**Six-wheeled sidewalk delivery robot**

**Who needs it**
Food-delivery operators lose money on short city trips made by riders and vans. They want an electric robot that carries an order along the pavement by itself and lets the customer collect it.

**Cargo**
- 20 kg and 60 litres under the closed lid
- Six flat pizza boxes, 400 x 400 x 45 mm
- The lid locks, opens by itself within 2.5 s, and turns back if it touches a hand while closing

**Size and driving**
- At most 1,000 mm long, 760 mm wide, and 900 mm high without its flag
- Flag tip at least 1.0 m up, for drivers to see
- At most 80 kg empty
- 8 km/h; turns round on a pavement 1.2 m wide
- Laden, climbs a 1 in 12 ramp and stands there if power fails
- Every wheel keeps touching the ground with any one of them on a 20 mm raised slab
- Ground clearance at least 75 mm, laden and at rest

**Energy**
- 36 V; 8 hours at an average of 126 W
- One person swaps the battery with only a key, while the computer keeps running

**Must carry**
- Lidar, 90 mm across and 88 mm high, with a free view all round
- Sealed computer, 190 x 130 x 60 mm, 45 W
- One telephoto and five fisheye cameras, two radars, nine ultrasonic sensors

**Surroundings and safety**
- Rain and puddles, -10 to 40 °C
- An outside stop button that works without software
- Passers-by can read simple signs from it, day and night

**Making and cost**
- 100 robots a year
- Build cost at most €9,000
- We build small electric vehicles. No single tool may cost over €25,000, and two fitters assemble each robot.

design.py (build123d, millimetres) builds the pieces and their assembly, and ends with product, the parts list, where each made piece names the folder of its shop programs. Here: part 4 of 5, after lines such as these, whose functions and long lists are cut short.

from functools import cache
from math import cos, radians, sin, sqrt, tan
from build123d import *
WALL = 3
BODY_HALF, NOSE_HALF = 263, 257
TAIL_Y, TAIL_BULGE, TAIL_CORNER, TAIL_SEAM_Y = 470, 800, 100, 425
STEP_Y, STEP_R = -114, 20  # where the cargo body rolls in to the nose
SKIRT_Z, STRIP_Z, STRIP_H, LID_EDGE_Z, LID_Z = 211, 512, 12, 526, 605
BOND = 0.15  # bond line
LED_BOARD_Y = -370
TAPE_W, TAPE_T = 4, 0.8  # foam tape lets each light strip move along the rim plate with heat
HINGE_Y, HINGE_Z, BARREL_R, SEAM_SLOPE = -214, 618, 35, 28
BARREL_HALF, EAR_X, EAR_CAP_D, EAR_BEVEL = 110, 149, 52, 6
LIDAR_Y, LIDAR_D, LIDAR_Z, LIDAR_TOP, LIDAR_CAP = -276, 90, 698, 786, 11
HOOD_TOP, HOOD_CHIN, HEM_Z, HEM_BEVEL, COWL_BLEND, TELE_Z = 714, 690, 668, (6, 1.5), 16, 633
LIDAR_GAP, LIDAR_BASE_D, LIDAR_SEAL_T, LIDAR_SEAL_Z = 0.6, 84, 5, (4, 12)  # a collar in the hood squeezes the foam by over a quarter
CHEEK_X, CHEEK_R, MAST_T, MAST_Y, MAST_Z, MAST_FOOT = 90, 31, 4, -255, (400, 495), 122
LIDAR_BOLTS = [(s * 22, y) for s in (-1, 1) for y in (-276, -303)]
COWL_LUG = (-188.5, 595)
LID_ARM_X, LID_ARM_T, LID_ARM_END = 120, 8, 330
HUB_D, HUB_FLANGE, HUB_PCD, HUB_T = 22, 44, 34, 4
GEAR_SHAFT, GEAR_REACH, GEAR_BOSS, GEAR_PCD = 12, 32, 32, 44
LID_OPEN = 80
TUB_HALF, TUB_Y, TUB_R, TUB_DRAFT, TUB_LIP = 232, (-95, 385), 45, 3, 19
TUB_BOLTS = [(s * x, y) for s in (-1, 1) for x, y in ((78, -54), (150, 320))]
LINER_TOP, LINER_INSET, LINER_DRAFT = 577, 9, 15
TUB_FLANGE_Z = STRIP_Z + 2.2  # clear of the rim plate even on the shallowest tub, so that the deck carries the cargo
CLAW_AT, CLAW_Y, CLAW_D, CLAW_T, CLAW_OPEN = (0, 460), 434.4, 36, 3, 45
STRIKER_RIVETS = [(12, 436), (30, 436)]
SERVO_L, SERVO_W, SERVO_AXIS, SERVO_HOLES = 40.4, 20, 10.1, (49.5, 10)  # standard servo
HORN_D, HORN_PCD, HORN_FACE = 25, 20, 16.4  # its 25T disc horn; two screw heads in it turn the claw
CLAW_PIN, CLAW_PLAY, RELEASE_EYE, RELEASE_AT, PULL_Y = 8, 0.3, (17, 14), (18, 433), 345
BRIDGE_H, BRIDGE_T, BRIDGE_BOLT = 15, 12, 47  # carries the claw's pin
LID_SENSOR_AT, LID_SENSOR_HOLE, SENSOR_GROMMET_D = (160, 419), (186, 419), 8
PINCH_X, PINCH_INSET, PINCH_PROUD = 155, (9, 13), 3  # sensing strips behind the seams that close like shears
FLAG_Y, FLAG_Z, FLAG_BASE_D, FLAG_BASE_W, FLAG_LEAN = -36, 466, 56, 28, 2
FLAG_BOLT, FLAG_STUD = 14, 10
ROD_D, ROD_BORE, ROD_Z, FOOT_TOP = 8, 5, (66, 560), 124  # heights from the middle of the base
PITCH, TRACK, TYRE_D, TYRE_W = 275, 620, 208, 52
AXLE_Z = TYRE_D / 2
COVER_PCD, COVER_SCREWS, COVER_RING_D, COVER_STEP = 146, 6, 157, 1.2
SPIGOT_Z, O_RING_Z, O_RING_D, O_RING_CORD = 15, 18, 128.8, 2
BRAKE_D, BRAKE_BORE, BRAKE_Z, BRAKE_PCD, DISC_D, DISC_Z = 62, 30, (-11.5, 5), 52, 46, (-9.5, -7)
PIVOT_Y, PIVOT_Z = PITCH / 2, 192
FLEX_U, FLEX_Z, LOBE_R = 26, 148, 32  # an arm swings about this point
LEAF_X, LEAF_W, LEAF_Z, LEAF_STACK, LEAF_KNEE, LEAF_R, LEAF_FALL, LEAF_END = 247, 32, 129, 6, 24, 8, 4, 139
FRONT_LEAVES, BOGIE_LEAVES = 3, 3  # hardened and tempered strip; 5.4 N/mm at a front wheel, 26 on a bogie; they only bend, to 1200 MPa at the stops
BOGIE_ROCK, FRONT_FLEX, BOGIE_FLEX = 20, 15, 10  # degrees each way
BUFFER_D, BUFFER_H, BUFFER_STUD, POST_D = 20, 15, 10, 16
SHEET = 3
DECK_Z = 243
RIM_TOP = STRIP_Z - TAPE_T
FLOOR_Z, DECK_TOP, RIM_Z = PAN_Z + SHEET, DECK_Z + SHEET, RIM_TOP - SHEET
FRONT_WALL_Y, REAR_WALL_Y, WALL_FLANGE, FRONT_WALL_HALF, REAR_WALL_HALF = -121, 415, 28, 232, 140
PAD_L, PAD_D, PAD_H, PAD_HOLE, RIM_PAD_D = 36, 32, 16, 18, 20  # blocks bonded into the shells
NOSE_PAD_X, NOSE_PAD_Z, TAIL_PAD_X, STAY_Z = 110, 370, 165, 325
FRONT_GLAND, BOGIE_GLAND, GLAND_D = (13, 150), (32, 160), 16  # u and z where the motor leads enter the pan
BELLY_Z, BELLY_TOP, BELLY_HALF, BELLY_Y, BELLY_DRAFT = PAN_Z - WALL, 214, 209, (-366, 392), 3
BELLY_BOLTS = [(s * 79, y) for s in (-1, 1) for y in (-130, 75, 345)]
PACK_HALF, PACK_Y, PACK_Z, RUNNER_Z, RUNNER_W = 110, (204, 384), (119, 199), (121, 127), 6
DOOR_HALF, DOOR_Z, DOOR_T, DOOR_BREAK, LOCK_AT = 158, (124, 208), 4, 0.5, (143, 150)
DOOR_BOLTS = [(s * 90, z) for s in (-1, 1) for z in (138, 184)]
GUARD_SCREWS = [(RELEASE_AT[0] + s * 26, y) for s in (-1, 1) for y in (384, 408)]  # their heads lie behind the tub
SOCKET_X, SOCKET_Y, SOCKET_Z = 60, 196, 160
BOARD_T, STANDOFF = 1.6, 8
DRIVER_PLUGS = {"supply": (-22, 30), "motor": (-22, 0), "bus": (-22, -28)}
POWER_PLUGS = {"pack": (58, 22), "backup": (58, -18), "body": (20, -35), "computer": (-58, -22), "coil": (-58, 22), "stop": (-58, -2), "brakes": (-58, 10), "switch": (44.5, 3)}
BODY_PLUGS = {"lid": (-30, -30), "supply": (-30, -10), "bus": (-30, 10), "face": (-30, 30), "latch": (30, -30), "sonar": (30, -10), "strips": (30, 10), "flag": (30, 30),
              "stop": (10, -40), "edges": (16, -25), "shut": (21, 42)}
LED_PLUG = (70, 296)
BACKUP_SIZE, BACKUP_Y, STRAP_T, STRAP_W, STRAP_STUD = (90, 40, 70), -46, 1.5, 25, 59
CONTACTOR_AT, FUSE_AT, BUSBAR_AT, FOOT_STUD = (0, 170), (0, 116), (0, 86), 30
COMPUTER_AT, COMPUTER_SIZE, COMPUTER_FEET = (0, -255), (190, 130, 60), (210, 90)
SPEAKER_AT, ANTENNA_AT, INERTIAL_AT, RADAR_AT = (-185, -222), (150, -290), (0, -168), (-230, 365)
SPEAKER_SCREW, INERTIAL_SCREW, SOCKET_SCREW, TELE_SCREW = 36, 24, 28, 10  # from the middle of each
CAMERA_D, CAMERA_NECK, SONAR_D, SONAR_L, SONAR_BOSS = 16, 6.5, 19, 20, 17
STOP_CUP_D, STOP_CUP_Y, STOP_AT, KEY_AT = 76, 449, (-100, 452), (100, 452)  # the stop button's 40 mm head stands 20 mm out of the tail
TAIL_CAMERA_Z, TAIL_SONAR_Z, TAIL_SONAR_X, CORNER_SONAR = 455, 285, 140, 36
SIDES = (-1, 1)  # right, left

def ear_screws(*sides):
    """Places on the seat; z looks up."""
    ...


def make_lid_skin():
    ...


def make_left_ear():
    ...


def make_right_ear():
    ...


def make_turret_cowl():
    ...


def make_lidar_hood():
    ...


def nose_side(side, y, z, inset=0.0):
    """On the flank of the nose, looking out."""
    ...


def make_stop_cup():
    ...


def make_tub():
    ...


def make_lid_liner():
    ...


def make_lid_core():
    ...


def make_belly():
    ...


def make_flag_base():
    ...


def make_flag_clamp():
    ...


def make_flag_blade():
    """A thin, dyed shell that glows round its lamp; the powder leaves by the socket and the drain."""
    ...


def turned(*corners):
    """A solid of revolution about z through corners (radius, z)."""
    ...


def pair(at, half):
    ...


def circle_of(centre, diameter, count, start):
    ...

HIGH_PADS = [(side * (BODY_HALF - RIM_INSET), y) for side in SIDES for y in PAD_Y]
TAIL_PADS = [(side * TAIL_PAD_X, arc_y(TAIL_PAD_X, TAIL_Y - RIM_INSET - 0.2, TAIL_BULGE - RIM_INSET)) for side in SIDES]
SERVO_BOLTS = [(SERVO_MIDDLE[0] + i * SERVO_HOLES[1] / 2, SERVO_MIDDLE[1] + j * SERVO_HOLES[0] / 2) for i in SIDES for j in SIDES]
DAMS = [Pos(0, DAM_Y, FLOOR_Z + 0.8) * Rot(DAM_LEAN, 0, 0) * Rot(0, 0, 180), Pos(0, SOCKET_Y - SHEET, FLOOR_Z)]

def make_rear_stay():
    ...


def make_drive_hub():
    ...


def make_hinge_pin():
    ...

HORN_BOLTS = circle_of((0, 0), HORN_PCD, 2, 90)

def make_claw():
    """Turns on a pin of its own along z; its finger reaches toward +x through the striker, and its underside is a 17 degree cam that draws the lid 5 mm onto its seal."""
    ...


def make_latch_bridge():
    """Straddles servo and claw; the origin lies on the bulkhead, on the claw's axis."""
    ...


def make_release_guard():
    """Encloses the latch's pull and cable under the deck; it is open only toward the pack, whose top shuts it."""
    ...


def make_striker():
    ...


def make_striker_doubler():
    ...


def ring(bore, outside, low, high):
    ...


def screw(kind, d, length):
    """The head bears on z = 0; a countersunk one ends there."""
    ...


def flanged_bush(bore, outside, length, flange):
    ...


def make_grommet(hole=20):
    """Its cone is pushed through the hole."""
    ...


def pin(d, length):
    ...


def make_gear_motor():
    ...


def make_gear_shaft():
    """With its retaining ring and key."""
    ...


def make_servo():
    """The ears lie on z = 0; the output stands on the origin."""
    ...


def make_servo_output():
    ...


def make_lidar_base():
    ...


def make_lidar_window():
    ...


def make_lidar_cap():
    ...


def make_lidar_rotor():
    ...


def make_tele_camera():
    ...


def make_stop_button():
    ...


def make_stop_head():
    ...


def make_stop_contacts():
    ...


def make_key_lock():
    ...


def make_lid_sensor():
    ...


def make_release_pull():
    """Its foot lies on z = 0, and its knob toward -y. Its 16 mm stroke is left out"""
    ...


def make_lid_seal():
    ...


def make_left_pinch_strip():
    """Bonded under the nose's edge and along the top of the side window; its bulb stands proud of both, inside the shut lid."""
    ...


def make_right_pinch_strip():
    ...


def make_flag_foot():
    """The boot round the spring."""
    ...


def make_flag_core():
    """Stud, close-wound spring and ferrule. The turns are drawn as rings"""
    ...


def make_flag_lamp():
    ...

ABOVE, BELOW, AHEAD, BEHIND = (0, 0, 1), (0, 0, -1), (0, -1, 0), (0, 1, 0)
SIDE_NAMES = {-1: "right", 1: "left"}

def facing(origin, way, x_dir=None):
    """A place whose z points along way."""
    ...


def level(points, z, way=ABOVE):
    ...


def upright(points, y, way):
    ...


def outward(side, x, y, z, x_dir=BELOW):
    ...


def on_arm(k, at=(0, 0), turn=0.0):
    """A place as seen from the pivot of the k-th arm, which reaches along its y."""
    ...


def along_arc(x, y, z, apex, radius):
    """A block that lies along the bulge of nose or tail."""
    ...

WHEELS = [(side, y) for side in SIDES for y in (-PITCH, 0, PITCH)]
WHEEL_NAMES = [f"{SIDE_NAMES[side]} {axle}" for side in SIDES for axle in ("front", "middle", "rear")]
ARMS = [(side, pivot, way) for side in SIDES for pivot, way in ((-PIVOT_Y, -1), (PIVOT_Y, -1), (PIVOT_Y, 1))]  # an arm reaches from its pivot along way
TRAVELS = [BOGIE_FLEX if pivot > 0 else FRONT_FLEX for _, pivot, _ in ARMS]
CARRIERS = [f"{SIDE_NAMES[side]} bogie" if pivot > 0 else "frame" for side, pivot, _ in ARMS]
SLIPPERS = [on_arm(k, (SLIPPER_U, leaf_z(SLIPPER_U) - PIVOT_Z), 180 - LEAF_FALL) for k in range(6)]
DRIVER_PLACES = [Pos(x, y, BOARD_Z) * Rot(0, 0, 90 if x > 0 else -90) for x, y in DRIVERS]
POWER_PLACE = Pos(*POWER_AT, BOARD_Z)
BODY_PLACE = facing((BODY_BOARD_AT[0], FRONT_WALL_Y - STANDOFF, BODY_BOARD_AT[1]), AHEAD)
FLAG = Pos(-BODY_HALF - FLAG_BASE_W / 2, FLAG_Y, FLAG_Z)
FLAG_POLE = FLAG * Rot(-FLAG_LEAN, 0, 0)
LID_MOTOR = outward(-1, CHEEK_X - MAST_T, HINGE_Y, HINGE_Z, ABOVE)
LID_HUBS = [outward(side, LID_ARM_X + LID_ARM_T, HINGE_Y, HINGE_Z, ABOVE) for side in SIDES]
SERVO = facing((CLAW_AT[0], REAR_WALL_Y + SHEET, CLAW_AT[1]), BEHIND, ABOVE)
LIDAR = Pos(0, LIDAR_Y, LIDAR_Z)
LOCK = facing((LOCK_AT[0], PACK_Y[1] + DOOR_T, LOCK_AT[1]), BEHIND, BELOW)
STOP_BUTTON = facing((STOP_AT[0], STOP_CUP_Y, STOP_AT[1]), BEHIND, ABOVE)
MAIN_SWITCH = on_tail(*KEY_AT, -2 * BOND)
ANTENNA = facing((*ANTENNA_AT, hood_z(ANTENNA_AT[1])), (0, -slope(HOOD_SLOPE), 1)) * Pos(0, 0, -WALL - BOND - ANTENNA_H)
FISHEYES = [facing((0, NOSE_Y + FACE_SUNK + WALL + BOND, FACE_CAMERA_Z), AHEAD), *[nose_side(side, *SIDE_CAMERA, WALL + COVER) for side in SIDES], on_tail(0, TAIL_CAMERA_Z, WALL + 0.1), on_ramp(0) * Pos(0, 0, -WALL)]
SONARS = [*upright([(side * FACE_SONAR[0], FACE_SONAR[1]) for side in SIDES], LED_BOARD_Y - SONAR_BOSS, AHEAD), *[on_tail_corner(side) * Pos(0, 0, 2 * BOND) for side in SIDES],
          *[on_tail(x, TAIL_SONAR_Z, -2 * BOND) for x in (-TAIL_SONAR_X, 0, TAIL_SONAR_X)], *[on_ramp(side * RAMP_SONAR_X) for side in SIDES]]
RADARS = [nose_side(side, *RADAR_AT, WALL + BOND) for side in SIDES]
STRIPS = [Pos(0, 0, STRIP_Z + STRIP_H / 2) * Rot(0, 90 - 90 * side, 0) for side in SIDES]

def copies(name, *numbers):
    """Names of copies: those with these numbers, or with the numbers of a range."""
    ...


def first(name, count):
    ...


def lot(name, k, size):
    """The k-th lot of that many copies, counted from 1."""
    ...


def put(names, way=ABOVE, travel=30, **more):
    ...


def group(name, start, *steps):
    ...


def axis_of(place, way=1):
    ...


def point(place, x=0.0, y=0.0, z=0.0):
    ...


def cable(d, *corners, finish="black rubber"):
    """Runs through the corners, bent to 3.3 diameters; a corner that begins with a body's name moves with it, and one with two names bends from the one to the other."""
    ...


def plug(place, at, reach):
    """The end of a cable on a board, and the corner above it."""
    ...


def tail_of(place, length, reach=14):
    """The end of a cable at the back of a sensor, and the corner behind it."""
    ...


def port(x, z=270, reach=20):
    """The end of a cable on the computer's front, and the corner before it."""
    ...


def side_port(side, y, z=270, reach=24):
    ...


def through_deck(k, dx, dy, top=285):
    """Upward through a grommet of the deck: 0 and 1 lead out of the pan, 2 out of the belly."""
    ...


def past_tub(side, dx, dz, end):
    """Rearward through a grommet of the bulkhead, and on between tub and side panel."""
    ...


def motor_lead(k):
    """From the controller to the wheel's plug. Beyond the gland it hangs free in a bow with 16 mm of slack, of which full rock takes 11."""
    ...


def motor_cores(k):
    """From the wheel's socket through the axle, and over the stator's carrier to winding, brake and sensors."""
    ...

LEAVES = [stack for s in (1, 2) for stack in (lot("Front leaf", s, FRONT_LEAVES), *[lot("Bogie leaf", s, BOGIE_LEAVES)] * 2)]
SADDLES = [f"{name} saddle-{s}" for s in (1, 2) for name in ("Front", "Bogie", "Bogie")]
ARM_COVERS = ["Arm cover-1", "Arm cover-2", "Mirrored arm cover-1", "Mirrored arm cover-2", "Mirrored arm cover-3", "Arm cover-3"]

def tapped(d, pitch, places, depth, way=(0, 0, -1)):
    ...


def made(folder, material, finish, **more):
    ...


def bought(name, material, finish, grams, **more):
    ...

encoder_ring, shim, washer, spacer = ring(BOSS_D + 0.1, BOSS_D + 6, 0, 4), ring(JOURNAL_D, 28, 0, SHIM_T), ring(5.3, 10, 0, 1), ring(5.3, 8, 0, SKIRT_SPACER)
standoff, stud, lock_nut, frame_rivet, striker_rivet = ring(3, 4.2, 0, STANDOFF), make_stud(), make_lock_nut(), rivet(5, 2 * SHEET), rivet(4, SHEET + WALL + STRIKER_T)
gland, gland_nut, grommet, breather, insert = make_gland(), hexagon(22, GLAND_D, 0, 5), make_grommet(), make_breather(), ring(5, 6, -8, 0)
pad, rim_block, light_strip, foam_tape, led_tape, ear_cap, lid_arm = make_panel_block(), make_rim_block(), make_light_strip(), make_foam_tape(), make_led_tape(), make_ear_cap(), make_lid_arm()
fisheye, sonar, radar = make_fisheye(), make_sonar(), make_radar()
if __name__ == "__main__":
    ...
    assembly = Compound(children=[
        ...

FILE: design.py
        *[place * rim_block for place in level(HIGH_PADS, RIM_Z - PAD_H) + [along_arc(x, y, RIM_Z - PAD_H, TAIL_Y, TAIL_BULGE) for x, y in TAIL_PADS]],  # Rim block
        *[place * screw("ISO10642", 4, 16) for place in level(HIGH_PADS + TAIL_PADS, RIM_TOP)],  # Rim screw
        facing((0, REAR_WALL_Y + SHEET, STAY_Z), BEHIND) * make_rear_stay(),  # Rear stay-1
        *[Pos(0, 0, -(STRIP_H + TAPE_T) / 2) * place * foam_tape for place in STRIPS],  # Foam tape
        *[place * light_strip for place in STRIPS],  # Light strip
        *[place * led_tape for place in STRIPS],  # LED tape
        Location() * make_belly(),  # Belly-1
        *[place * screw("ISO7380", 5, 12) for place in level(BELLY_BOLTS, BELLY_Z, BELOW)],  # Belly screw
        Location() * make_tub(),  # Tub-1
        *[place * washer for place in level(TUB_BOLTS, DECK_TOP + WALL)],  # Tub washer
        *[place * screw("ISO7380", 5, 12) for place in level(TUB_BOLTS, DECK_TOP + WALL + 1)],  # Tub screw
        Pos(0, 0, TUB_FLANGE_Z + WALL) * make_lid_seal(),  # Lid seal-1
        Location() * make_right_pinch_strip(),  # Right pinch strip-1
        Location() * make_left_pinch_strip(),  # Left pinch strip-1
        Pos(*LID_SENSOR_AT, RIM_TOP) * make_lid_sensor(),  # Lid sensor-1
        Pos(*LID_SENSOR_HOLE, RIM_TOP) * make_grommet(SENSOR_GROMMET_D),  # Sensor grommet-1
        Pos(*LID_SENSOR_AT, LID_EDGE_Z - 3) * turned((0, 0), (5, 0), (5, 3), (0, 3)),  # Lid magnet-1
        *[place * fisheye for place in FISHEYES],  # Fisheye camera
        *[place * sonar for place in SONARS],  # Sonar
        *[place * radar for place in RADARS],  # Radar
        Location() * make_stop_cup(),  # Stop cup-1
        STOP_BUTTON * make_stop_button(),  # Stop button-1
        STOP_BUTTON * make_stop_head(),  # Stop head-1
        STOP_BUTTON * ring(22, 29, -WALL - 6, -WALL),  # Stop nut-1
        STOP_BUTTON * make_stop_contacts(),  # Stop contacts-1
        MAIN_SWITCH * make_stop_button(),  # Main switch-1
        MAIN_SWITCH * make_key_lock(),  # Main switch lock-1
        MAIN_SWITCH * Pos(0, 0, -3 * BOND) * ring(22, 29, -WALL - 6, -WALL),  # Main switch nut-1
        MAIN_SWITCH * make_stop_contacts(),  # Main switch contacts-1

        Location() * make_turret_cowl(),  # Turret cowl-1
        Location() * make_lidar_hood(),  # Lidar hood-1
        *[outward(side, CHEEK_X + 4.1, *COWL_LUG) * screw("ISO7380", 4, 8) for side in SIDES],  # Cowl screw
        LIDAR * make_lidar_base(),  # Lidar base-1
        LIDAR * make_lidar_rotor(),  # Lidar rotor-1
        LIDAR * make_lidar_window(),  # Lidar window-1
        LIDAR * make_lidar_cap(),  # Lidar cap-1
        LIDAR * ring(LIDAR_BASE_D + 0.1, LIDAR_BASE_D + 2 * LIDAR_SEAL_T, *LIDAR_SEAL_Z),  # Lidar seal-1
        *[place * screw("ISO7380", 4, 10) for place in level(LIDAR_BOLTS, LIDAR_Z - MAST_T, BELOW)],  # Lidar screw
        facing((0, MAST_Y - MAST_T, TELE_Z), AHEAD) * make_tele_camera(),  # Telephoto camera-1
        *[place * screw("ISO7045", 3, 8) for place in upright(pair((0, TELE_Z), TELE_SCREW), MAST_Y, BEHIND)],  # Camera screw

        Location() * make_lid_skin(),  # Lid skin-1
        Location() * make_lid_liner(),  # Lid liner-1
        Pos(0, 0, LINER_TOP) * make_lid_core(),  # Lid core-1
        *[Pos(side * (LID_ARM_X + LID_ARM_T / 2), 0) * lid_arm for side in SIDES],  # Lid arm
        Location() * make_right_ear(),  # Right ear-1
        Location() * make_left_ear(),  # Left ear-1
        *[place * Pos(0, 0, -WALL) * Rot(180, 0, 0) * screw("TAPPING", 2.9, 9.5) for place in ear_screws(*SIDES)],  # Ear screw
        *[outward(side, EAR_X - 2, HINGE_Y, HINGE_Z, BEHIND) * ear_cap for side in SIDES],  # Ear cap
        LID_HUBS[0] * make_drive_hub(),  # Drive hub-1
        LID_HUBS[1] * make_hinge_pin(),  # Hinge pin-1
        *[hub * Pos(*at, HUB_T) * screw("ISO7380", 4, 12) for hub in LID_HUBS for at in circle_of((0, 0), HUB_PCD, 3, 0)],  # Hub screw
        outward(1, CHEEK_X, HINGE_Y, HINGE_Z) * flanged_bush(GEAR_SHAFT, 14, 9, 20),  # Hinge bush-1
        LID_MOTOR * make_gear_motor(),  # Lid motor-1
        LID_MOTOR * make_gear_shaft(),  # Lid motor shaft-1
        *[LID_MOTOR * Pos(*at, MAST_T) * screw("ISO7380", 5, 12) for at in circle_of((0, 0), GEAR_PCD, 4, 45)],  # Lid motor screw
        Location() * make_striker(),  # Striker-1
        Location() * make_striker_doubler(),  # Striker doubler-1
        *[place * striker_rivet for place in level(STRIKER_RIVETS, LID_EDGE_Z + WALL + SHEET)],  # Striker rivet
        SERVO * make_servo(),  # Latch servo-1
        SERVO * make_servo_output(),  # Latch servo output-1
        *[place * screw("ISO7045", 3, 6) for place in upright(SERVO_BOLTS, REAR_WALL_Y + SHEET + 2.5, BEHIND)],  # Servo screw
        facing((CLAW_AT[0], CLAW_Y, CLAW_AT[1]), BEHIND, (-1, 0, 0)) * make_claw(),  # Claw-1
        *[SERVO * Pos(*at, HORN_FACE) * screw("ISO7045", 3, 6) for at in HORN_BOLTS],  # Claw screw
        Pos(CLAW_AT[0], REAR_WALL_Y + SHEET, CLAW_AT[1]) * make_latch_bridge(),  # Latch bridge-1
        facing((CLAW_AT[0], CLAW_Y + CLAW_PLAY, CLAW_AT[1]), BEHIND) * pin(CLAW_PIN - 0.03, 14),  # Claw pin-1
        *[place * screw("ISO7380", 5, 16) for place in upright(pair(CLAW_AT, BRIDGE_BOLT), REAR_WALL_Y, AHEAD)],  # Bridge screw
        facing((RELEASE_AT[0], PULL_Y, DECK_Z), BELOW, (-1, 0, 0)) * make_release_pull(),  # Release pull-1
        Location() * make_release_guard(),  # Release guard-1
        *[place * screw("TAPPING", 2.9, 9.5) for place in level(GUARD_SCREWS, DECK_TOP)],  # Guard screw

        FLAG * make_flag_base(),  # Flag base-1
        FLAG * make_flag_clamp(),  # Flag clamp-1
        *[FLAG * facing((-BOND, side * FLAG_BOLT, 0), (1, 0, 0)) * insert for side in SIDES],  # Flag insert
        *[outward(1, WALL - BODY_HALF, FLAG_Y + side * FLAG_BOLT, FLAG_Z) * washer for side in SIDES],  # Flag washer
        *[outward(1, WALL + 1 - BODY_HALF, FLAG_Y + side * FLAG_BOLT, FLAG_Z) * screw("ISO7380", 5, 25) for side in SIDES],  # Flag screw
        FLAG_POLE * make_flag_foot(),  # Flag foot-1
        FLAG_POLE * make_flag_core(),  # Flag core-1
        FLAG_POLE * ring(ROD_BORE, ROD_D, *ROD_Z),  # Flag rod-1
        FLAG_POLE * Pos(0, 0, ROD_Z[1]) * make_flag_lamp(),  # Flag lamp-1
        FLAG_POLE * make_flag_blade(),  # Flag blade-1
    ])

    white, dark, grey = "#e4e6e8 paint", "#2b2d30 paint", "#4a4f55 paint"
    sheet, bar, bright = "aluminium 5052-H32", "aluminium 6061-T6", "aluminium"
    hub_motor = "frameless outer-rotor hub motor 132 x 20, 27 slots, 30 poles, 36 V 150 W, 7 N m, with thermistor"
    encoder = "off-axis magnetic encoder kit, 1024 lines, with three Hall sensors, 5 V"
    gear_motor = "four-stage planetary gear motor 56 mm, 400:1, 24 V, 7.5 rpm, 28 N m, with key, encoder and power-off brake set to slip at 20 N m on the shaft"
    servo = "sealed servo, standard size, IP67, metal gears, 5 V, 1 N m, with position output and its disc horn"
    wheel_brake = "thin spring-applied brake 2 N m, 62 x 16.5, hexagon hub, 24 V 7 W, held open at 1.7 W"
    whip_base = "spring base for an 8 mm whip: close-wound steel spring 14 x 3 in a rubber boot, stiff up to 0.8 N m, then 1.9 N m/rad"
    key = "key switch for a 22 mm hole, maintained, 2 NO, 48 V DC 10 A, IP65"
    lidar = "lidar with brushless scan motor, 64 beams, 12 V 16 W, IP68"
    lock = "quarter-turn cam lock 16 mm for a 4 mm door, keyed alike"
    stop = "emergency stop button for a 22 mm hole in a 3 mm panel, 40 mm head, twist release, 2 NC"
    sixes = range(1, 7)

    product = {
        "name": "Six-wheeled sidewalk delivery robot",
        "yearly": 100,
        "pieces": {
            "Pan": made("pan", sheet, bright),
            "Deck": made("deck", sheet, bright),
            "Front bulkhead": made("front_bulkhead", sheet, bright),
            "Rear bulkhead": made("rear_bulkhead", sheet, bright),
            "Rim plate": made("rim_plate", sheet, bright),
            "Mast": made("mast", sheet, bright),
            "Lidar bracket": made("lidar_bracket", sheet, bright),
            "Pan front wall": made("pan_front_wall", sheet, bright),
            "Pan rear wall": made("pan_rear_wall", sheet, bright),
            "Backup strap": made("backup_strap", sheet, bright),
            "Battery door": made("battery_door", sheet, dark),
            "Battery rail": made("battery_rail", "acetal (POM)", "black plastic"),
            "Cross shaft": made("cross_shaft", "alloy steel 42CrMo4", "zinc steel"),
            "Shaft mount": made("shaft_mount", bar, "black anodised aluminium"),
            "Front saddle": made("front_saddle", bar, "black anodised aluminium"),
            "Bogie saddle": made("bogie_saddle", bar, "black anodised aluminium"),
            "Swing arm": made("swing_arm", bar, "black anodised aluminium"),
            "Front leaf": made("front_leaf", "spring steel", "zinc steel"),
            "Bogie leaf": made("bogie_leaf", "spring steel", "zinc steel"),
            "Leaf packing": made("leaf_packing", "spring steel", "zinc steel"),
            "Front clamp plate": made("clamp_plate", "structural steel S355", "zinc steel"),
            "Bogie clamp plate": made("clamp_plate", "structural steel S355", "zinc steel"),
            "Axle clamp plate": made("axle_clamp_plate", "structural steel S355", "zinc steel"),
            "Pivot housing": made("pivot_housing", "ASA", "#2b2d30 plastic"),
            "Arm cover": made("arm_cover", "PA6-GF30", "#4a4f55 plastic"),
            "Mirrored arm cover": made("mirrored_arm_cover", "PA6-GF30", "#4a4f55 plastic"),
            "Bogie stop post": made("bogie_stop_post", bar, "black anodised aluminium"),
            "Tyre": made("tyre", "rubber NR", "black rubber"),
            "Motor shell": made("motor_shell", "aluminium A356", "#1b1c1e paint"),
            "Motor cover": made("motor_cover", "aluminium A356", "#1b1c1e paint"),
            "Hub cap": made("hub_cap", "ASA", "#1b1c1e plastic"),
            "Axle": made("axle", "steel C45", "zinc steel"),
            "Brake driver": made("brake_driver", "stainless steel 304", "stainless steel"),
            "Wheel controller": made("wheel_controller", "FR4", "green"),
            "Power board": made("power_board", "FR4", "green"),
            "Body board": made("body_board", "FR4", "green"),
            "Right LED board": made("right_led_board", "FR4", "black"),
            "Left LED board": made("left_led_board", "FR4", "black"),
            "Nose": made("nose", "ASA", white),
            "Right side panel": made("right_side_panel", "ASA", white),
            "Left side panel": made("left_side_panel", "ASA", white),
            "Rear panel": made("rear_panel", "ASA", white),
            "Lid skin": made("lid_skin", "ASA", white),
            "Lid liner": made("lid_liner", "ASA", "light grey plastic"),
            "Lid core": made("lid_core", "foam", "light grey plastic"),
            "Tub": made("tub", "ASA", "light grey plastic"),
            "Belly": made("belly", "ASA", "#2b2d30 plastic"),
            "Face window": made("face_window", "PC", "#1c1f24 clear"),
            "Diffuser": made("diffuser", "PC", "#3a3d42 clear"),
            "Camera bezel": made("camera_bezel", "PA12", "#15171a paint"),
            "Right LED grid": made("right_led_grid", "PA12", "#15171a paint"),
            "Left LED grid": made("left_led_grid", "PA12", "#15171a paint"),
            "Right side window": made("right_side_window", "PA12", "#15171a paint"),
            "Left side window": made("left_side_window", "PA12", "#15171a paint"),
            "Right grille": made("right_grille", "PA12", "#15171a paint"),
            "Left grille": made("left_grille", "PA12", "#15171a paint"),
            "Turret cowl": made("turret_cowl", "PA12", white),
            "Lidar hood": made("lidar_hood", "PA12", white),
            "Right ear": made("right_ear", "PA12", white),
            "Left ear": made("left_ear", "PA12", white),
            "Ear cap": made("ear_cap", "PA12", white),
            "Light strip": made("light_strip", "acrylic", "#d9d8ff plastic"),
            "Panel block": made("panel_block", bar, bright),
            "Nose block": made("nose_block", bar, bright),
            "Rim block": made("rim_block", bar, bright),
            "Rear stay": made("rear_stay", bar, bright),
            "Lid arm": made("lid_arm", bar, bright),
            "Drive hub": made("drive_hub", "stainless steel 303", "stainless steel"),
            "Hinge pin": made("hinge_pin", "stainless steel 303", "stainless steel"),
            "Claw": made("claw", "stainless steel 304", "stainless steel"),
            "Latch bridge": made("latch_bridge", bar, bright),
            "Release guard": made("release_guard", "PA12", "#2b2d30 plastic"),
            "Striker": made("striker", "stainless steel 304", "stainless steel"),
            "Striker doubler": made("striker_doubler", sheet, bright),
            "Stop cup": made("stop_cup", "PA12", "#e8c21a paint"),
            "Flag base": made("flag_base", "PA12", grey),
            "Flag clamp": made("flag_clamp", "PA12", grey),
            "Flag blade": made("flag_blade", "PA12", "#e8141c plastic"),

            "Stator": bought(hub_motor, "electrical steel", "steel", 780),
            "Winding": bought(hub_motor, "copper", "copper", 380),
            "Magnet ring": bought(hub_motor, "steel and NdFeB", "nickel", 370),
            "Wheel sensor": bought(encoder, "FR4", "green plastic", 6),
            "Encoder ring": bought(encoder, "ferrite on steel", "black ferrite", 12),
            "Bearing inner ring": {"bought": "BEARING 6203"},
            "Bearing outer ring": {"bought": "BEARING 6203"},
            "Lip seal": bought("rotary shaft seal 17 x 30 x 7, type A, nbr", "rubber", "black rubber", 7.4),
            "Brake": bought(wheel_brake, "steel and copper", "zinc steel", 240, threads=tapped(3, 0.5, [(*p, BRAKE_Z[1]) for p in circle_of((0, 0), BRAKE_PCD, 3, 0)], 7)),
            "Brake disc": bought(wheel_brake, "steel with friction lining", "steel", 22),
            "Wheel socket": bought("sealed motor connector, 3 x 15 A and 10 signal pins, IP67, potted half", "pa6", "black plastic", 4),
            "Wheel plug": bought("sealed motor connector, 3 x 15 A and 10 signal pins, IP67, keyed elbow moulded on its lead", "pa6", "black plastic", 7),
            "Arm bush": bought("flanged composite bush 12 x 14 x 7, flange 20", "mild steel strip with sintered bronze and PTFE lining", "tin-plated steel", 3.4),
            "Arm pin": bought("hardened and ground pin 12 f7 x 32, stainless", "stainless steel 420, hardened", "stainless steel", 28),
            "Claw pin": bought("hardened and ground pin 8 f7 x 14, stainless", "stainless steel 420, hardened", "stainless steel", 5.4),
            **dict.fromkeys(("Leaf pad", "Spur pad"), bought("polyurethane wear pad 28 x 14 x 4, 95 Shore A", "polyurethane rubber", "black rubber", 1.9)),
            "O-ring": {"bought": f"ORING {O_RING_D}x{O_RING_CORD}"},
            "Bogie bush": bought("flanged composite bush 20 x 23 x 16.5, flange 30", "mild steel strip with sintered bronze and PTFE lining", "tin-plated steel", 15.8),
            "Hinge bush": bought("flanged composite bush 12 x 14 x 9, flange 20", "mild steel strip with sintered bronze and PTFE lining", "tin-plated steel", 4),
            "Shim": bought("shim ring 20 x 28 x 0.5, steel, DIN 988", "steel strip, cold rolled", "steel", 1.2),
            "Circlip": bought("shaft circlip DIN 471 20 x 1.2, groove 19 x 1.3", "spring steel", "blackened spring steel", 1.3),
            "Bump stop": bought("rubber bump stop 20 x 15, stud M6 x 10", "rubber", "black rubber", 10, threads=[{"male": True, "d": 6, "pitch": 1, "from": [0, 0, 0], "to": [0, 0, BUFFER_STUD]}]),
            "Gland": {"bought": "GLAND M16"},
            "Gland nut": bought("gland lock nut M16 x 1.5", "pa6", "black plastic", 1.5, threads=tapped(GLAND_D, 1.5, [(0, 0, 5)], 5)),
            "Drain valve": bought("push-in one-way drain valve for a 10 mm hole", "rubber EPDM", "black rubber", 0.6),
            "Vent": bought("push-in membrane vent for a 10 mm hole, IP67", "rubber EPDM", "black rubber", 0.6),
            "Skirt spacer": bought("aluminium spacer 8 x 5.3 x 30", "aluminium", "black anodised aluminium", 2.3),
            "Harness grommet": bought("push-in rubber grommet, 20 mm hole, 15 mm bore", "rubber", "black rubber", 2.2, flexible=True),
            "Sensor grommet": bought("push-in rubber grommet, 8 mm hole, 3 mm bore", "rubber", "black rubber", 0.7),
            "Thermal pad": bought("silicone thermal gap pad 26 x 60 x 6, 3 W/m K", "silicone", "light blue rubber", 26),
            "Battery pack": bought("sealed lithium-ion drawer pack 10S6P of 21700 cells, 36 V 30 Ah, 60 A, with protection board and thermistor", "cells in an aluminium case", "dark grey paint", 5400, threads=tapped(5, 0.8, [(x, PACK_Y[1], z) for x, z in DOOR_BOLTS], 10, AHEAD)),
            "Backup battery": bought("lithium-ion pack 7S1P, 25.2 V 2.6 Ah, with protection board, thermistor and step-down charger", "cells in a plastic case", "blue plastic", 420),
            "Battery socket": bought("sealed floating blind-mate battery socket, 2 poles 75 A and 4 signal pins", "pa6", "black plastic", 55, threads=tapped(4, 0.7, [(*p, 0) for p in pair((0, 0), SOCKET_SCREW)], PACK_Y[0] - SOCKET_Y, ABOVE)),
            "Contactor": bought("sealed DC contactor 48 V 100 A, coil 24 V 3 W, with precharge", "pa6", "black plastic", 190),
            "Main fuse": bought("MIDI fuse 58 V 60 A and blade fuse 10 A in a covered holder", "pa6", "black plastic", 50),
            "Busbar": bought("fuse block 100 A with negative bus, blade fuses 58 V, 6 x 15 A and 1 x 3 A", "pa6 and tinned copper", "black plastic", 140),
            "Computer": bought("sealed fanless computer 12 V 45 W, IP67, with LTE, Wi-Fi, Ethernet, CAN and camera links", "aluminium", "black anodised aluminium", 1500),
            "Speaker": bought("boxed loudspeaker 4 ohm 5 W, weatherproof", "abs", "black plastic", 150),
            "Inertial unit": bought("inertial measurement unit 5 V 0.5 W", "aluminium", "orange paint", 40),
            "Antenna": bought("adhesive GNSS, LTE and Wi-Fi puck antenna", "abs", "black plastic", 70),
            "Lidar base": bought(lidar, "aluminium", "aluminium", 170, threads=tapped(4, 0.7, [(x, y - LIDAR_Y, 0) for x, y in LIDAR_BOLTS], 7, ABOVE)),
            "Lidar rotor": bought(lidar, "aluminium and optics", "black plastic", 220),
            "Lidar window": bought(lidar, "infrared polycarbonate", "#050506 plastic", 50),
            "Lidar cap": bought(lidar, "aluminium", "aluminium", 80),
            "Lidar seal": bought("closed-cell EPDM foam tape 8 x 5, self-adhesive, joined to a ring", "foam", "black rubber", 1.5),
            "Telephoto camera": bought("sealed telephoto camera, 25 mm lens, 12 V 2 W", "aluminium", "black paint", 70, threads=tapped(3, 0.5, [(*p, 0) for p in pair((0, 0), TELE_SCREW)], 6, ABOVE)),
            "Fisheye camera": bought("sealed fisheye camera, 190 degrees, 12 V 1.5 W", "aluminium", "black paint", 22),
            "Sonar": bought("potted ultrasonic sensor 19 mm, serial bus, 5 V", "pbt", "#1c1f24 plastic", 12),
            "Radar": bought("77 GHz short-range radar, 12 V 4 W", "pbt", "black plastic", 110),
            "Lid motor": bought(gear_motor, "steel and zinc", "steel", 1720, threads=tapped(5, 0.8, [(*p, 0) for p in circle_of((0, 0), GEAR_PCD, 4, 45)], 10)),
            "Lid motor shaft": bought(gear_motor, "steel C45", "steel", 35),
            "Latch servo": bought(servo, "pa6, glass-filled", "black plastic", 53.8),
            "Latch servo output": bought(servo, "aluminium", "aluminium", 3.2, threads=tapped(3, 0.5, [(x, y, HORN_FACE) for x, y in HORN_BOLTS], 3)),
            "Lock barrel": bought(lock, "zinc die-cast", "chrome", 11.6, threads=[{"male": True, "d": 16, "pitch": 1, "from": [0, 0, 0], "to": [0, 0, -16]}]),
            "Lock plug": bought(lock, "zinc die-cast, with a zinc steel cam", "zinc steel", 16.5),
            "Barrel nut": bought(lock, "zinc steel", "zinc steel", 2.2, threads=tapped(16, 1, [(0, 0, -DOOR_T)], 2.5)),
            "Stop button": bought(stop, "pa6", "black plastic", 14, threads=[{"male": True, "d": 22, "pitch": 1.5, "from": [0, 0, -13], "to": [0, 0, -0.5]}]),
            "Stop head": bought(stop, "pa6", "red plastic", 9),
            "Stop nut": bought(stop, "pa6", "grey plastic", 4, threads=tapped(22, 1.5, [(0, 0, -WALL)], 6)),
            "Stop contacts": bought(stop, "pa6", "grey plastic", 28),
            "Main switch": bought(key, "pa6", "black plastic", 12, threads=[{"male": True, "d": 22, "pitch": 1.5, "from": [0, 0, -13], "to": [0, 0, -0.5]}]),
            "Main switch lock": bought(key, "zinc die-cast", "chrome", 12),
            "Main switch nut": bought(key, "pa6", "grey plastic", 4, threads=tapped(22, 1.5, [(0, 0, -WALL)], 6)),
            "Main switch contacts": bought(key, "pa6", "grey plastic", 31),
            "Lid seal": bought("hollow EPDM D-seal 11 x 12, 40 N/m at a fifth, with a contact strip inside that closes at half, joined to a ring, self-adhesive", "rubber EPDM", "black rubber", 150),
            **{f"{side} pinch strip": bought(f"anti-pinch sensing strip, 20 N, with end resistor, self-adhesive, {side.lower()}", "rubber EPDM", "black rubber", 20) for side in ("Right", "Left")},
            "Lid sensor": bought("potted reed sensor 23 x 14 x 6, self-adhesive", "pa6", "black plastic", 4),

            "Lid magnet": {"bought": "MAGNET 10x3"},
            "Release pull": bought("Bowden release pull with knob, sheath and wire", "pa6", "red plastic", 40),
            "Foam tape": bought("double-sided acrylic foam tape 4 x 0.8", "foam", "white plastic", 1.6),
            "LED tape": bought("addressable RGB LED tape 10 mm, 5 V 4 W, self-adhesive", "silicone", "white plastic", 16, flexible=True),
            "Flag foot": bought(whip_base, "rubber", "#26292d rubber", 14),
            "Flag core": bought(whip_base, "spring steel", "zinc steel", 44),
            "Flag rod": bought("pultruded glass-fibre tube 8 x 5", "glass fibre", "#55595e plastic", 29),
            "Flag lamp": bought("sealed red LED stick 6 x 80, shines all round, 5 V 1 W", "silicone", "red plastic", 4),
            "Frame rivet": {"bought": "RIVET 5x6"},
            "Wall rivet": {"bought": "RIVET 5x6"},
            "Seam rivet": {"bought": "RIVET 5x6"},
            "Striker rivet": {"bought": "RIVET 4x9"},
            "Standoff": {"bought": "STANDOFF M3x8"},
            "Stud": {"bought": "STUD M4x12"},
            "Lock nut": {"bought": "ISO10511 M4"},
            **{f"Clinch nut M{d}": {"bought": f"CLINCH M{d}"} for d in (4, 5, 6)},
            "Flag insert": {"bought": "INSERT M5x8"},
            "Flag washer": {"bought": "ISO7089 M5"},
            "Tub washer": {"bought": "NYLON M5"},
            # Screws that go into metal carry a locking patch (DIN 267-28), which also seals them; axle screws take 10 N m
            **{name + " screw": {"bought": size} for size, names in {
                "ISO4762 M5x50": ["Skirt"], "ISO4762 M6x35": ["Mount"], "ISO4762 M8x45": ["Saddle"],
                "ISO7380 M6x12": ["Mast"], "ISO7380 M6x16": ["Post"], "ISO7380 M6x25": ["Leaf"], "ISO7380 M8x25": ["Axle"],
                "ISO7380 M5x12": ["Bracket", "Door", "Belly", "Tub", "Lid motor"], "ISO7380 M5x16": ["Panel", "Bridge"], "ISO7380 M5x25": ["Flag"],
                "ISO7380 M4x8": ["Housing", "Cowl"], "ISO7380 M4x10": ["Arm", "Socket", "Deck", "Lidar"], "ISO7380 M4x12": ["Hub"],
                "ISO10642 M3x8": ["Driver"], "ISO10642 M4x12": ["Motor"], "ISO10642 M4x16": ["Rail", "Rim"],
                "ISO7045 M3x6": ["Board", "Servo", "Claw"], "ISO7045 M3x8": ["Camera"], "ISO7045 M3x10": ["Brake"], "TAPPING 2.9x9.5": ["LED", "Ear", "Guard"]}.items() for name in names},
        },
        "bodies": {
            "frame": ["Pan-1"],
            **{f"{SIDE_NAMES[side]} bogie": [*[f"Bogie {n}-{s}" for n in ("saddle", "clamp plate")], *lot("Bogie leaf", s, BOGIE_LEAVES), *lot("Bogie bush", s, 2), *lot("Leaf screw", 2 * s, 2), f"Pivot housing-{2 * s}", f"Housing screw-{2 * s}",
                                             *copies("Arm pin", 3 * s - 1, 3 * s), *copies("Spur pad", 3 * s - 1, 3 * s)]
               for s, side in enumerate(SIDES, 1)},
            **{name + " arm": [*[f"{n}-{k}" for n in ("Swing arm", "Leaf pad", "Axle clamp plate", "Arm screw", "Axle", "Stator", "Winding", "Brake", "Wheel sensor", "Wheel socket", "Wheel plug")], ARM_COVERS[k - 1],
                               *lot("Arm bush", k, 2), *lot("Axle screw", k, 2), *lot("Brake screw", k, 3), *lot("Bearing inner ring", k, 2)]
               for k, name in enumerate(WHEEL_NAMES, 1)},
            **{name + " wheel": [*[f"{n}-{k}" for n in ("Tyre", "Motor shell", "Motor cover", "Hub cap", "Magnet ring", "Encoder ring", "Lip seal", "O-ring", "Brake disc", "Brake driver")], *lot("Driver screw", k, 3), *lot("Bearing outer ring", k, 2), *lot("Motor screw", k, COVER_SCREWS)]
               for k, name in enumerate(WHEEL_NAMES, 1)},
            "lid": ["Lid skin-1", "Lid liner-1", "Lid core-1", "Right ear-1", "Left ear-1", "Drive hub-1", "Hinge pin-1", "Lid motor shaft-1", "Striker-1", "Striker doubler-1", "Lid magnet-1", *first("Lid arm", 2), *first("Ear cap", 2), *first("Ear screw", 4), *first("Hub screw", 6), *first("Striker rivet", 2)],
            "claw": ["Claw-1", "Latch servo output-1", *first("Claw screw", 2)],
            "lidar head": ["Lidar rotor-1"],
            "battery": ["Battery pack-1", "Battery door-1", "Lock barrel-1", "Barrel nut-1", *first("Door screw", 4)],
            "lock cam": ["Lock plug-1"],
            "stop head": ["Stop head-1"],
            "main key": ["Main switch lock-1"],
        },
        "joins": [
            *[[c, "Pan-1", "press"] for c in first("Standoff", 28) + first("Stud", 8) + first("Clinch nut M5", 6) + copies("Clinch nut M6", range(5, 21))],
            *[[c, "Deck-1", "press"] for c in first("Clinch nut M4", 8) + copies("Clinch nut M5", range(7, 11))],
            *[[c, "Front bulkhead-1", "press"] for c in first("Clinch nut M6", 4) + copies("Standoff", range(29, 33))],
            *[[c, "Mast-1", "press"] for c in copies("Clinch nut M5", range(11, 15)) + ["Hinge bush-1"]],
            *[[c, "Pan-1", "glue"] for c in ["Pan front wall-1", "Pan rear wall-1", "Deck-1", *first("Shaft mount", 4)]],  # bedded in sealant, which makes the pan tight
            *[[c, "Pan-1", "snap"] for c in first("Drain valve", 4)], ["Vent-1", "Pan rear wall-1", "snap"],
            *[[c, on, how] for k in sixes for c, on, how in (
                (f"Arm pin-{k}", SADDLES[k - 1], "glue"), (f"Spur pad-{k}", SADDLES[k - 1], "glue"), (f"Leaf pad-{k}", f"Swing arm-{k}", "glue"), *[(c, f"Swing arm-{k}", "press") for c in lot("Arm bush", k, 2)])],
            *[[f"Shaft mount-{k}", f"Cross shaft-{2 - k % 2}", "glue"] for k in range(1, 5)],
            *[[c, on, "glue"] for s in (1, 2) for c, on in zip(lot("Leaf packing", s, 2), (f"Leaf packing-{2 * s}", f"Front saddle-{s}"))],
            *[[c, f"Bogie saddle-{s}", "press"] for s in (1, 2) for c in lot("Bogie bush", s, 2)],  # bushes and seals are drawn at their nominal size, without the oversize that they are sold with
            *[[f"{a}-{k}", f"{b}-{k}", how] for k in sixes for a, b, how in (
                ("Stator", "Axle", "glue"), ("Wheel sensor", "Stator", "glue"), ("Magnet ring", "Motor shell", "glue"), ("Lip seal", "Motor shell", "press"),
                ("Tyre", "Motor shell", "press"), ("Encoder ring", "Motor cover", "glue"), ("Wheel socket", "Axle", "glue"), ("Wheel plug", "Wheel socket", "press"), ("Hub cap", "Motor cover", "glue"))],
            *[[c, f"Motor {seat}-{k}", "press"] for k in sixes for c, seat in zip(lot("Bearing outer ring", k, 2), ("shell", "cover"))],
            *[[c, "Pan-1", "glue"] for c in first("Thermal pad", 7)],
            *[[c, "Nose-1", "glue"] for c in [f"{side} {n}-1" for side in ("Right", "Left") for n in ("LED grid", "side window", "grille", "pinch strip")] + first("Nose block", 2) + first("Panel block", 2) + first("Radar", 2)],
            *[[c, on, "glue"] for s, side in enumerate(("Right", "Left"), 1) for c, on in (
                ("Face window-1", f"{side} LED grid-1"), ("Diffuser-1", f"{side} LED grid-1"), (f"Sonar-{s}", f"{side} LED grid-1"), (f"Fisheye camera-{s + 1}", f"{side} side window-1"), (f"Ear cap-{s}", f"{side} ear-1"),
                (f"Lid arm-{s}", "Lid skin-1"), (f"Lid arm-{s}", "Lid liner-1"), (f"Foam tape-{s}", "Rim plate-1"), (f"Light strip-{s}", f"Foam tape-{s}"), (f"LED tape-{s}", f"Light strip-{s}"),
                *[(c, f"{side} side panel-1") for c in lot("Panel block", s + 1, 2) + lot("Rim block", s, 2) + [f"Sonar-{s + 2}"]])],
            *[[c, "Rear panel-1", "glue"] for c in ["Rear stay-1", "Stop cup-1", "Fisheye camera-4", *copies("Rim block", 5, 6), *copies("Sonar", 5, 6, 7)]],
            *[[c, "Belly-1", "glue"] for c in ["Fisheye camera-5", *copies("Sonar", 8, 9)]],
            *[[c, "Flag clamp-1", "press"] for c in first("Flag insert", 2)],  # knurled, and set in hot
            ["Fisheye camera-1", "Face window-1", "glue"], ["Camera bezel-1", "Fisheye camera-1", "glue"], ["Antenna-1", "Nose-1", "glue"], ["Lid seal-1", "Tub-1", "glue"], ["Lidar hood-1", "Turret cowl-1", "glue"], ["Lidar seal-1", "Lidar base-1", "glue"],
            ["Lid core-1", "Lid skin-1", "glue"], ["Lid core-1", "Lid liner-1", "glue"], ["Lid liner-1", "Lid skin-1", "glue"], ["Striker doubler-1", "Lid liner-1", "glue"], ["Right LED grid-1", "Left LED grid-1", "glue"],
            *[[f"Harness grommet-{k}", "Deck-1" if k < 4 else "Front bulkhead-1", "snap"] for k in range(1, 6)],  # putty closes them round the cables
            *[[c, "Cross shaft-2", "snap"] for c in first("Circlip", 2)],
            ["Claw pin-1", "Latch bridge-1", "glue"], ["Release pull-1", "Deck-1", "glue"], ["Lid sensor-1", "Rim plate-1", "glue"], ["Sensor grommet-1", "Rim plate-1", "snap"], ["Lid magnet-1", "Lid liner-1", "glue"],
            ["Flag rod-1", "Flag core-1", "glue"], ["Flag blade-1", "Flag rod-1", "glue"], ["Flag lamp-1", "Flag rod-1", "glue"],
        ],
        "joints": [
            *[{"name": f"{SIDE_NAMES[side]} bogie", "type": "hinge", "on": "frame", "moves": f"{SIDE_NAMES[side]} bogie", "at": [side * LEAF_X, PIVOT_Y, PIVOT_Z], "axis": [1, 0, 0], "range": [-BOGIE_ROCK, BOGIE_ROCK], "holds_by": "load"} for side in SIDES],
            *[{"name": name + " spring", "type": "hinge", "on": carrier, "moves": name + " arm", "at": [side * LEAF_X, pivot + way * FLEX_U, FLEX_Z], "axis": [way, 0, 0], "range": [-travel, travel]}
              for name, carrier, travel, (side, pivot, way) in zip(WHEEL_NAMES, CARRIERS, TRAVELS, ARMS)],
            *[{"name": name + " wheel", "type": "hinge", "on": name + " arm", "moves": name + " wheel", "at": [side * TRACK / 2, y, AXLE_Z], "axis": [1, 0, 0]} for name, (side, y) in zip(WHEEL_NAMES, WHEELS)],
            {"name": "latch", "type": "hinge", "on": "frame", "moves": "claw", "at": [CLAW_AT[0], CLAW_Y, CLAW_AT[1]], "axis": [0, 1, 0], "range": [0, CLAW_OPEN]},
            {"name": "lid", "type": "hinge", "on": "frame", "moves": "lid", "at": [0, HINGE_Y, HINGE_Z], "axis": [1, 0, 0], "range": [0, LID_OPEN], "after": {"latch": CLAW_OPEN}},
            {"name": "lidar scan", "type": "hinge", "on": "frame", "moves": "lidar head", "at": [0, LIDAR_Y, LIDAR_Z], "axis": [0, 0, 1]},
            {"name": "battery drawer", "type": "slide", "on": "frame", "moves": "battery", "at": [0, PACK_Y[0], RUNNER_Z[0]], "axis": [0, 1, 0], "range": [0, 230], "comes_out": True, "after": {"battery lock": 90}},
            {"name": "battery lock", "type": "hinge", "on": "battery", "moves": "lock cam", "at": list(point(LOCK)), "axis": [0, 1, 0], "range": [0, 90], "holds_by": ["Lock plug-1", "Lock barrel-1"]},
            {"name": "emergency stop", "type": "slide", "on": "frame", "moves": "stop head", "at": list(point(STOP_BUTTON)), "axis": [0, -1, 0], "range": [0, 5], "holds_by": ["Stop head-1", "Stop button-1"]},  # its twist to release is left out
            {"name": "main switch", "type": "hinge", "on": "frame", "moves": "main key", "at": list(point(MAIN_SWITCH)), "axis": list(axis_of(MAIN_SWITCH)), "range": [0, 90], "holds_by": ["Main switch lock-1", "Main switch-1"]},
        ],
        "stops": [
            *[{"joint": CARRIERS[k], "at": ARMS[k][2] * BOGIE_ROCK, "between": [ARM_COVERS[k], f"Bump stop-{n}"]} for n, k in enumerate((1, 2, 4, 5), 1)],
            *[{"joint": name + " spring", "at": way * TRAVELS[k], "between": [f"Swing arm-{k + 1}", meets]} for k, name in enumerate(WHEEL_NAMES) for way, meets in zip(SIDES, (SADDLES[k], f"Spur pad-{k + 1}"))],
            {"joint": "battery drawer", "at": 0, "between": ["Battery pack-1", "Battery socket-1"]},
        ],
        "springs": [{"copy": c, "from": ["frame", list(point(on_arm(k), z=LEAF_Z - PIVOT_Z))] if k % 3 == 0 else [WHEEL_NAMES[k - 1] + " arm", list(point(SLIPPERS[k - 1]))], "to": [WHEEL_NAMES[k] + " arm", list(point(SLIPPERS[k]))]}
                    for k in (0, 2, 3, 5) for c in LEAVES[k]],
        "drives": [
            *[{"joint": name + " wheel", "by": [f"Stator-{k}", f"Magnet ring-{k}"], "rated": 7, "peak": 16, "speed": 1224, "brake": True} for k, name in enumerate(WHEEL_NAMES, 1)],  # 8 km/h; the brakes hold 115 N, the laden robot on 1 in 8
            {"joint": "lid", "by": ["Lid motor-1", "Lid motor shaft-1"], "rated": 28, "peak": 37, "speed": 45, "brake": True},  # the bridge limits it to 2.7 A; it lowers the lid under current control, and turns back at a touch on seal or pinch strip
            {"joint": "latch", "by": ["Latch servo-1", "Latch servo output-1"], "rated": 0.33, "peak": 1, "speed": 350},
            {"joint": "lidar scan", "by": ["Lidar base-1", "Lidar rotor-1"], "rated": 0.02, "peak": 0.05, "speed": 3600},
        ],
        "tools": [{"on": "Tub-1", "at": [0, sum(TUB_Y) / 2, DECK_TOP + WALL], "payload_kg": 20}],
        "carries": [{"on": ["Tub-1"], "newtons": 200}],
        "rolls": {"along": [0, -1, 0], "wheels": [[name + " wheel", f"Tyre-{k}"] for k, name in enumerate(WHEEL_NAMES, 1)]},
        # Rails
        #   36 V, 60 A: main pack > socket > 60 A fuse > contactor > fuse block > 15 A and 2 x 1.5 mm2 to each wheel controller (10 A at the peak), 3 A to the backup battery's charger
        #   36 V, 8 A: main pack > 10 A fuse, or backup battery > a pole of the main switch each > diodes on the power board. The backup (29.4 V when full) lies under the empty pack (30 V), so it feeds only while that is out
        #   24 V, 4 A: power board > body board > second contact of the stop button > bridge and brake of the lid motor
        #   24 V run line, 2 A: power board > stop button > watchdog switch > contactor coil and, along the bus cable, the six wheel brakes; without it the drives are dead and the brakes shut
        #   12 V, 2 x 5 A: power board > computer, which feeds lidar, radars, cameras, inertial unit and speaker through their cables
        #   5 V, 5 A: body board > face panels, light strips, flag lamp, sonars and latch servo
        # Drivers and inputs
        #   each hub motor, its brake, Hall sensors, encoder and thermistor: its wheel controller, by a lead that is fixed in its gland while the pan is open and is plugged to the axle's end
        #   service braking is regenerative; a controller opens its brake only while it drives
        #   lid motor, its brake and encoder: H-bridge with current measurement on the body board; the lid sensor is its home, and with the servo's position output it proves the lock
        #   lid seal, pinch strips, lid sensor, latch servo, lights and sonar bus: the body board's controller
        #   wheel controllers, the pack's protection board and the body board: CAN from the computer
        # Boards are lacquered against damp, and branches of the harness that share a plug are drawn as cables of their own
        "cables": [
            *[motor_lead(k) for k in range(6)],
            *[motor_cores(k) for k in range(6)],
            cable(5, (SOCKET_X - 6, SOCKET_Y - 12, SOCKET_Z), (SOCKET_X - 6, 150, SOCKET_Z), (15, 120, SOCKET_Z), (15, 120, FLOOR_Z + 24), finish="red rubber"),
            cable(5, (-11, 120, FLOOR_Z + 24), (-11, 120, 167), (-11, CONTACTOR_AT[1] - 4, 167), finish="red rubber"),
            cable(5, (11, CONTACTOR_AT[1] - 4, 167), (35, 95, 167), (35, 95, FLOOR_Z + 18), finish="red rubber"),
            cable(5, (SOCKET_X + 6, SOCKET_Y - 12, SOCKET_Z), (SOCKET_X + 6, 120, SOCKET_Z), (47, 77, SOCKET_Z), (47, 77, FLOOR_Z + 18)),
            *[cable(6, *[(side * 14 * (k % 3 + 1), BUSBAR_AT[1], z) for z in (FLOOR_Z + 26, 173)], *plug(DRIVER_PLACES[k], DRIVER_PLUGS["supply"], 55)[::-1]) for k, (side, y) in enumerate(WHEELS)],
            cable(3, (0, 108, FLOOR_Z + 24), (0, 108, 184), *plug(POWER_PLACE, POWER_PLUGS["pack"], 66)[::-1], finish="red rubber"),
            cable(3, (36, 77, FLOOR_Z + 18), (36, 77, 146), *plug(POWER_PLACE, (POWER_PLUGS["pack"][0], POWER_PLUGS["pack"][1] - 5), 28)[::-1]),
            cable(4, (35, BACKUP_Y + BACKUP_SIZE[1] / 2, 158), *plug(POWER_PLACE, POWER_PLUGS["backup"], 40)[::-1]),
            cable(3, (*BUSBAR_AT, FLOOR_Z + 26), (*BUSBAR_AT, 158), (-30, 0, 158), (-30, BACKUP_Y + BACKUP_SIZE[1] / 2, 158), finish="red rubber"),
            cable(3, *plug(DRIVER_PLACES[3], DRIVER_PLUGS["bus"], 66), (64, 95, 184), (SOCKET_X, 130, SOCKET_Z + 8), (SOCKET_X, SOCKET_Y - 12, SOCKET_Z + 8), finish="yellow rubber"),
            cable(3, *plug(POWER_PLACE, POWER_PLUGS["coil"], 28), (-56, 140, 146), (CONTACTOR_AT[0] - 20, CONTACTOR_AT[1], 146)),
            cable(3, *plug(POWER_PLACE, POWER_PLUGS["brakes"], 30), *plug(DRIVER_PLACES[0], DRIVER_PLUGS["bus"], 34)[::-1], finish="red rubber"),
            cable(6, *plug(POWER_PLACE, POWER_PLUGS["switch"], 102), *through_deck(1, -3, 0, 302), *past_tub(1, -3.6, 2.2, 366), (190, 398, 380), (150, 397, KEY_AT[1]), *tail_of(MAIN_SWITCH, 47, 23)[::-1], finish="red rubber"),
            cable(5, *plug(POWER_PLACE, POWER_PLUGS["computer"], 102), *through_deck(0, 3.5, 0, 278), (-125, -205, 278), side_port(-1, -205, 278)[0]),
            cable(5, *plug(POWER_PLACE, POWER_PLUGS["body"], 102), *through_deck(1, 3.5, 0, 410), plug(BODY_PLACE, BODY_PLUGS["supply"], 0)[0]),
            *[cable(3, *plug(DRIVER_PLACES[a], DRIVER_PLUGS["bus"], 22), *plug(DRIVER_PLACES[a + 1], DRIVER_PLUGS["bus"], 22)[::-1], finish="yellow rubber") for a in (0, 1, 3, 4)],
            cable(3, *plug(DRIVER_PLACES[2], DRIVER_PLUGS["bus"], 98), *plug(DRIVER_PLACES[5], DRIVER_PLUGS["bus"], 98)[::-1], finish="yellow rubber"),
            cable(3, *plug(DRIVER_PLACES[0], DRIVER_PLUGS["bus"], 102), *through_deck(0, -2, -3.5), (-135, -228, 285), side_port(-1, -228, 285)[0], finish="yellow rubber"),
            cable(3, *side_port(1, -205, 285, 32), (127, -185, 430), *plug(BODY_PLACE, BODY_PLUGS["bus"], 24)[::-1], finish="yellow rubber"),
            cable(3, *plug(POWER_PLACE, POWER_PLUGS["stop"], 102), *through_deck(0, -2, 3.5, 303), *past_tub(-1, 0, 3.5, 370), (-190, 404, 390), *[(STOP_AT[0] - x, 408, STOP_AT[1] + 4) for x in (50, 19)], finish="red rubber"),
            cable(3, *plug(BODY_PLACE, BODY_PLUGS["stop"], 34), (100, -165, 350), (-209, -172, 298), *past_tub(-1, 3, -2, 366), (-184, 400, 380), *[(STOP_AT[0] - x, 408, STOP_AT[1] - 4) for x in (44, 19)], finish="red rubber"),
            cable(5, (36, LIDAR_Y, LIDAR_Z), (36, LIDAR_Y, 345), (36, -342, 325), *port(36, 270, 22)[::-1]),
            cable(3, (-15, -274, TELE_Z), (-36, -274, TELE_Z), (-36, -274, 345), (-36, -340, 325), *port(-36)[::-1]),
            cable(3, *tail_of(FISHEYES[0], 16, 29), *port(0)[::-1]),
            *[cable(3, *tail_of(FISHEYES[s], 16, 12), (side * 205, -200, 470), (side * 135, -250, 340), (side * 135, -250, 275), side_port(side, -250, 275)[0]) for s, side in enumerate(SIDES, 1)],
            *[cable(4, *tail_of(place, 18, 30), (side * 135, -272, 325), (side * 135, -272, 275), side_port(side, -272, 275)[0]) for place, side in zip(RADARS, SIDES)],
            cable(3, *side_port(1, -228, 285, 70), *past_tub(1, 2.5, 4.8, 370), (190, 420, 360), (60, 436, 420), (45, 459, TAIL_CAMERA_Z), (11, 459, TAIL_CAMERA_Z)),
            cable(3, *tail_of(FISHEYES[4], 16), *through_deck(2, -3, 0, 275), (132, -300, 290), side_port(1, -300, 290)[0]),
            cable(3, *tail_of(ANTENNA, 0, 20), (160, -260, 420), (160, -260, 256), side_port(1, -260, 256)[0]),
            cable(3, (SPEAKER_AT[0] + 20, -240, 262), side_port(-1, -240, 262)[0]),
            cable(3, (*INERTIAL_AT, DECK_TOP + 20), (*INERTIAL_AT, 282), (0, COMPUTER_AT[1] + COMPUTER_SIZE[1] / 2, 282)),
            cable(5, (72, HINGE_Y, HINGE_Z - 20), (72, HINGE_Y, 385), *plug(BODY_PLACE, BODY_PLUGS["lid"], 50)[::-1]),
            cable(3, *plug(BODY_PLACE, BODY_PLUGS["latch"], 34), (208, -172, 298), *past_tub(1, -3, -4, 370), (186, 406, 420), (120, 402, 490), (CLAW_AT[0], 398, 490), (CLAW_AT[0], 398, CLAW_AT[1] + SERVO_AXIS)),
            *[cable(4, *plug(BODY_PLACE, BODY_PLUGS["face"], 50), (140, -290, 400), (side * LED_PLUG[0], -345, 335), (side * LED_PLUG[0], -345, LED_PLUG[1]), (side * LED_PLUG[0], LED_BOARD_Y + BOARD_T, LED_PLUG[1])) for side in SIDES],
            cable(1.5, *plug(BODY_PLACE, BODY_PLUGS["flag"], 24), (196, -158, 372), (-205, -160, 300), *past_tub(-1, -3, -2, -60)[:3], (-246, FLAG_Y, 420), (-246, FLAG_Y, FLAG_Z), point(FLAG), point(FLAG_POLE, z=ROD_Z[1])),
            cable(2, *plug(BODY_PLACE, BODY_PLUGS["shut"], 42), (220, -178, 298), *past_tub(1, 1, -5.5, 376), (*LID_SENSOR_HOLE, 400), (*LID_SENSOR_HOLE, RIM_TOP + 4), (LID_SENSOR_AT[0] + 11.5, LID_SENSOR_AT[1], RIM_TOP + 4)),
            cable(2, *plug(BODY_PLACE, BODY_PLUGS["edges"], 30), (160, -160, 520), (160, TUB_Y[0] - TUB_LIP + 1, 520)),
            *[cable(2, *plug(BODY_PLACE, BODY_PLUGS["edges"], 38), *[(x, -168, 388) for x in (150, -150) if side < 0], (side * 224, -175, 470), *tail_of(nose_side(side, -175, 520), PINCH_INSET[1])[::-1]) for side in SIDES],
            # The service release: a wire from the claw, and its sheath to a pull in the locked battery bay
            cable(1.5, ("claw", CLAW_AT[0] + RELEASE_EYE[0], CLAW_Y - 0.8, CLAW_AT[1] + RELEASE_EYE[1]), (*RELEASE_AT, DECK_Z), finish="steel"),
            cable(5, (*RELEASE_AT, DECK_Z), (*RELEASE_AT, DECK_Z - 20), (RELEASE_AT[0], PULL_Y + 15, DECK_Z - 20)),
            *[cable(2, *plug(BODY_PLACE, BODY_PLUGS["strips"], 28), *[(x, -162, 382) for x in (150, -150) if side < 0], (side * 236, -160, 470), (side * 250, -140, 470), (side * 250, -116, 490), (side * 250, -112, 518), (side * 254, STEP_Y + 24, 518)) for side in SIDES],
            cable(3, *plug(BODY_PLACE, BODY_PLUGS["sonar"], 60), *tail_of(SONARS[1], SONAR_L, 30)[::-1]),
            cable(3, *tail_of(SONARS[1], SONAR_L), *tail_of(SONARS[0], SONAR_L)[::-1]),
            cable(3, *plug(BODY_PLACE, BODY_PLUGS["sonar"], 46), (215, -185, 298), *past_tub(1, 4.5, -2, 340), (232, 372, 299), point(SONARS[3], 0, 0, -SONAR_L + 1)),
            *[cable(3, *tail_of(SONARS[a], SONAR_L, 12), *tail_of(SONARS[b], SONAR_L, 12)[::-1]) for a, b in ((3, 6), (6, 5), (5, 4), (4, 2), (8, 7))],
            cable(3, *plug(BODY_PLACE, BODY_PLUGS["sonar"], 22), (180, -200, 340), *through_deck(2, 3, 0, 305)[::-1], *tail_of(SONARS[8], SONAR_L, 24)[::-1]),
        ],
        "order": [
            {"put": ["Pan-1"]},
            put(first("Standoff", 28) + first("Stud", 8), BELOW, 16), put(first("Clinch nut M5", 6) + first("Drain valve", 4)),
            put(copies("Clinch nut M6", range(5, 13)), (1, 0, 0)), put(copies("Clinch nut M6", range(13, 21)), (-1, 0, 0)),
            put(first("Battery rail", 2)), put(first("Rail screw", 4), BELOW),
            put(["Backup battery-1", "Contactor-1", "Main fuse-1", "Busbar-1"]), put("Backup strap-1", ABOVE, 50), put(first("Lock nut", 8)),
            put(first("Thermal pad", 7)), put([*first("Wheel controller", 6), "Power board-1"]), put(first("Board screw", 28)),
            *[{"put": lot("Gland", s, 3), "path": [[-12 * side, 0, 0], [0, 0, 130]]} for s, side in enumerate(SIDES, 1)],
            *[put(lot("Gland nut", s, 3), (side, 0, 0), 70) for s, side in enumerate(SIDES, 1)],
            put(first("Cross shaft", 2), (1, 0, 0), 480),
            *[put(lot("Shaft mount", s, 2), (side, 0, 0), 80) for s, side in enumerate(SIDES, 1)],
            *[put(lot("Mount screw", s, 8), (side, 0, 0), 85) for s, side in enumerate(SIDES, 1)],
            group("socket", "Pan rear wall-1", put(["Battery socket-1", "Vent-1"], BEHIND), put(first("Socket screw", 2), AHEAD)),
            put("@socket", ABOVE, 140), put("Pan front wall-1", axis_of(DAMS[0]), 140), *[put(lot("Wall rivet", s, 4), (side, 0, 0)) for s, side in enumerate(SIDES, 1)],
            group("front wall", "Front bulkhead-1", put(first("Clinch nut M6", 4) + copies("Standoff", range(29, 33)) + copies("Harness grommet", 4, 5), BEHIND, 16)),
            group("upper frame", "Deck-1", put(first("Clinch nut M4", 8) + copies("Clinch nut M5", range(7, 11)) + ["Release pull-1"], BELOW), put("Release guard-1", BELOW, 50), put(first("Guard screw", 4)), put(first("Harness grommet", 3), ABOVE, 12),
                  put("@front wall"), put("Rear bulkhead-1"), put(first("Frame rivet", 8)), put("Rim plate-1"), put(lot("Frame rivet", 2, 8) + ["Lid sensor-1", "Sensor grommet-1"])),
            put("@upper frame"), put(first("Seam rivet", 12)), put(first("Bogie stop post", 4), BELOW), put(first("Post screw", 4)), put(first("Bump stop", 4), BELOW),
            put(["Computer-1", "Speaker-1", "Inertial unit-1"]), put(first("Deck screw", 8)),
            put("Body board-1", AHEAD), put(copies("Board screw", range(29, 33)), AHEAD),
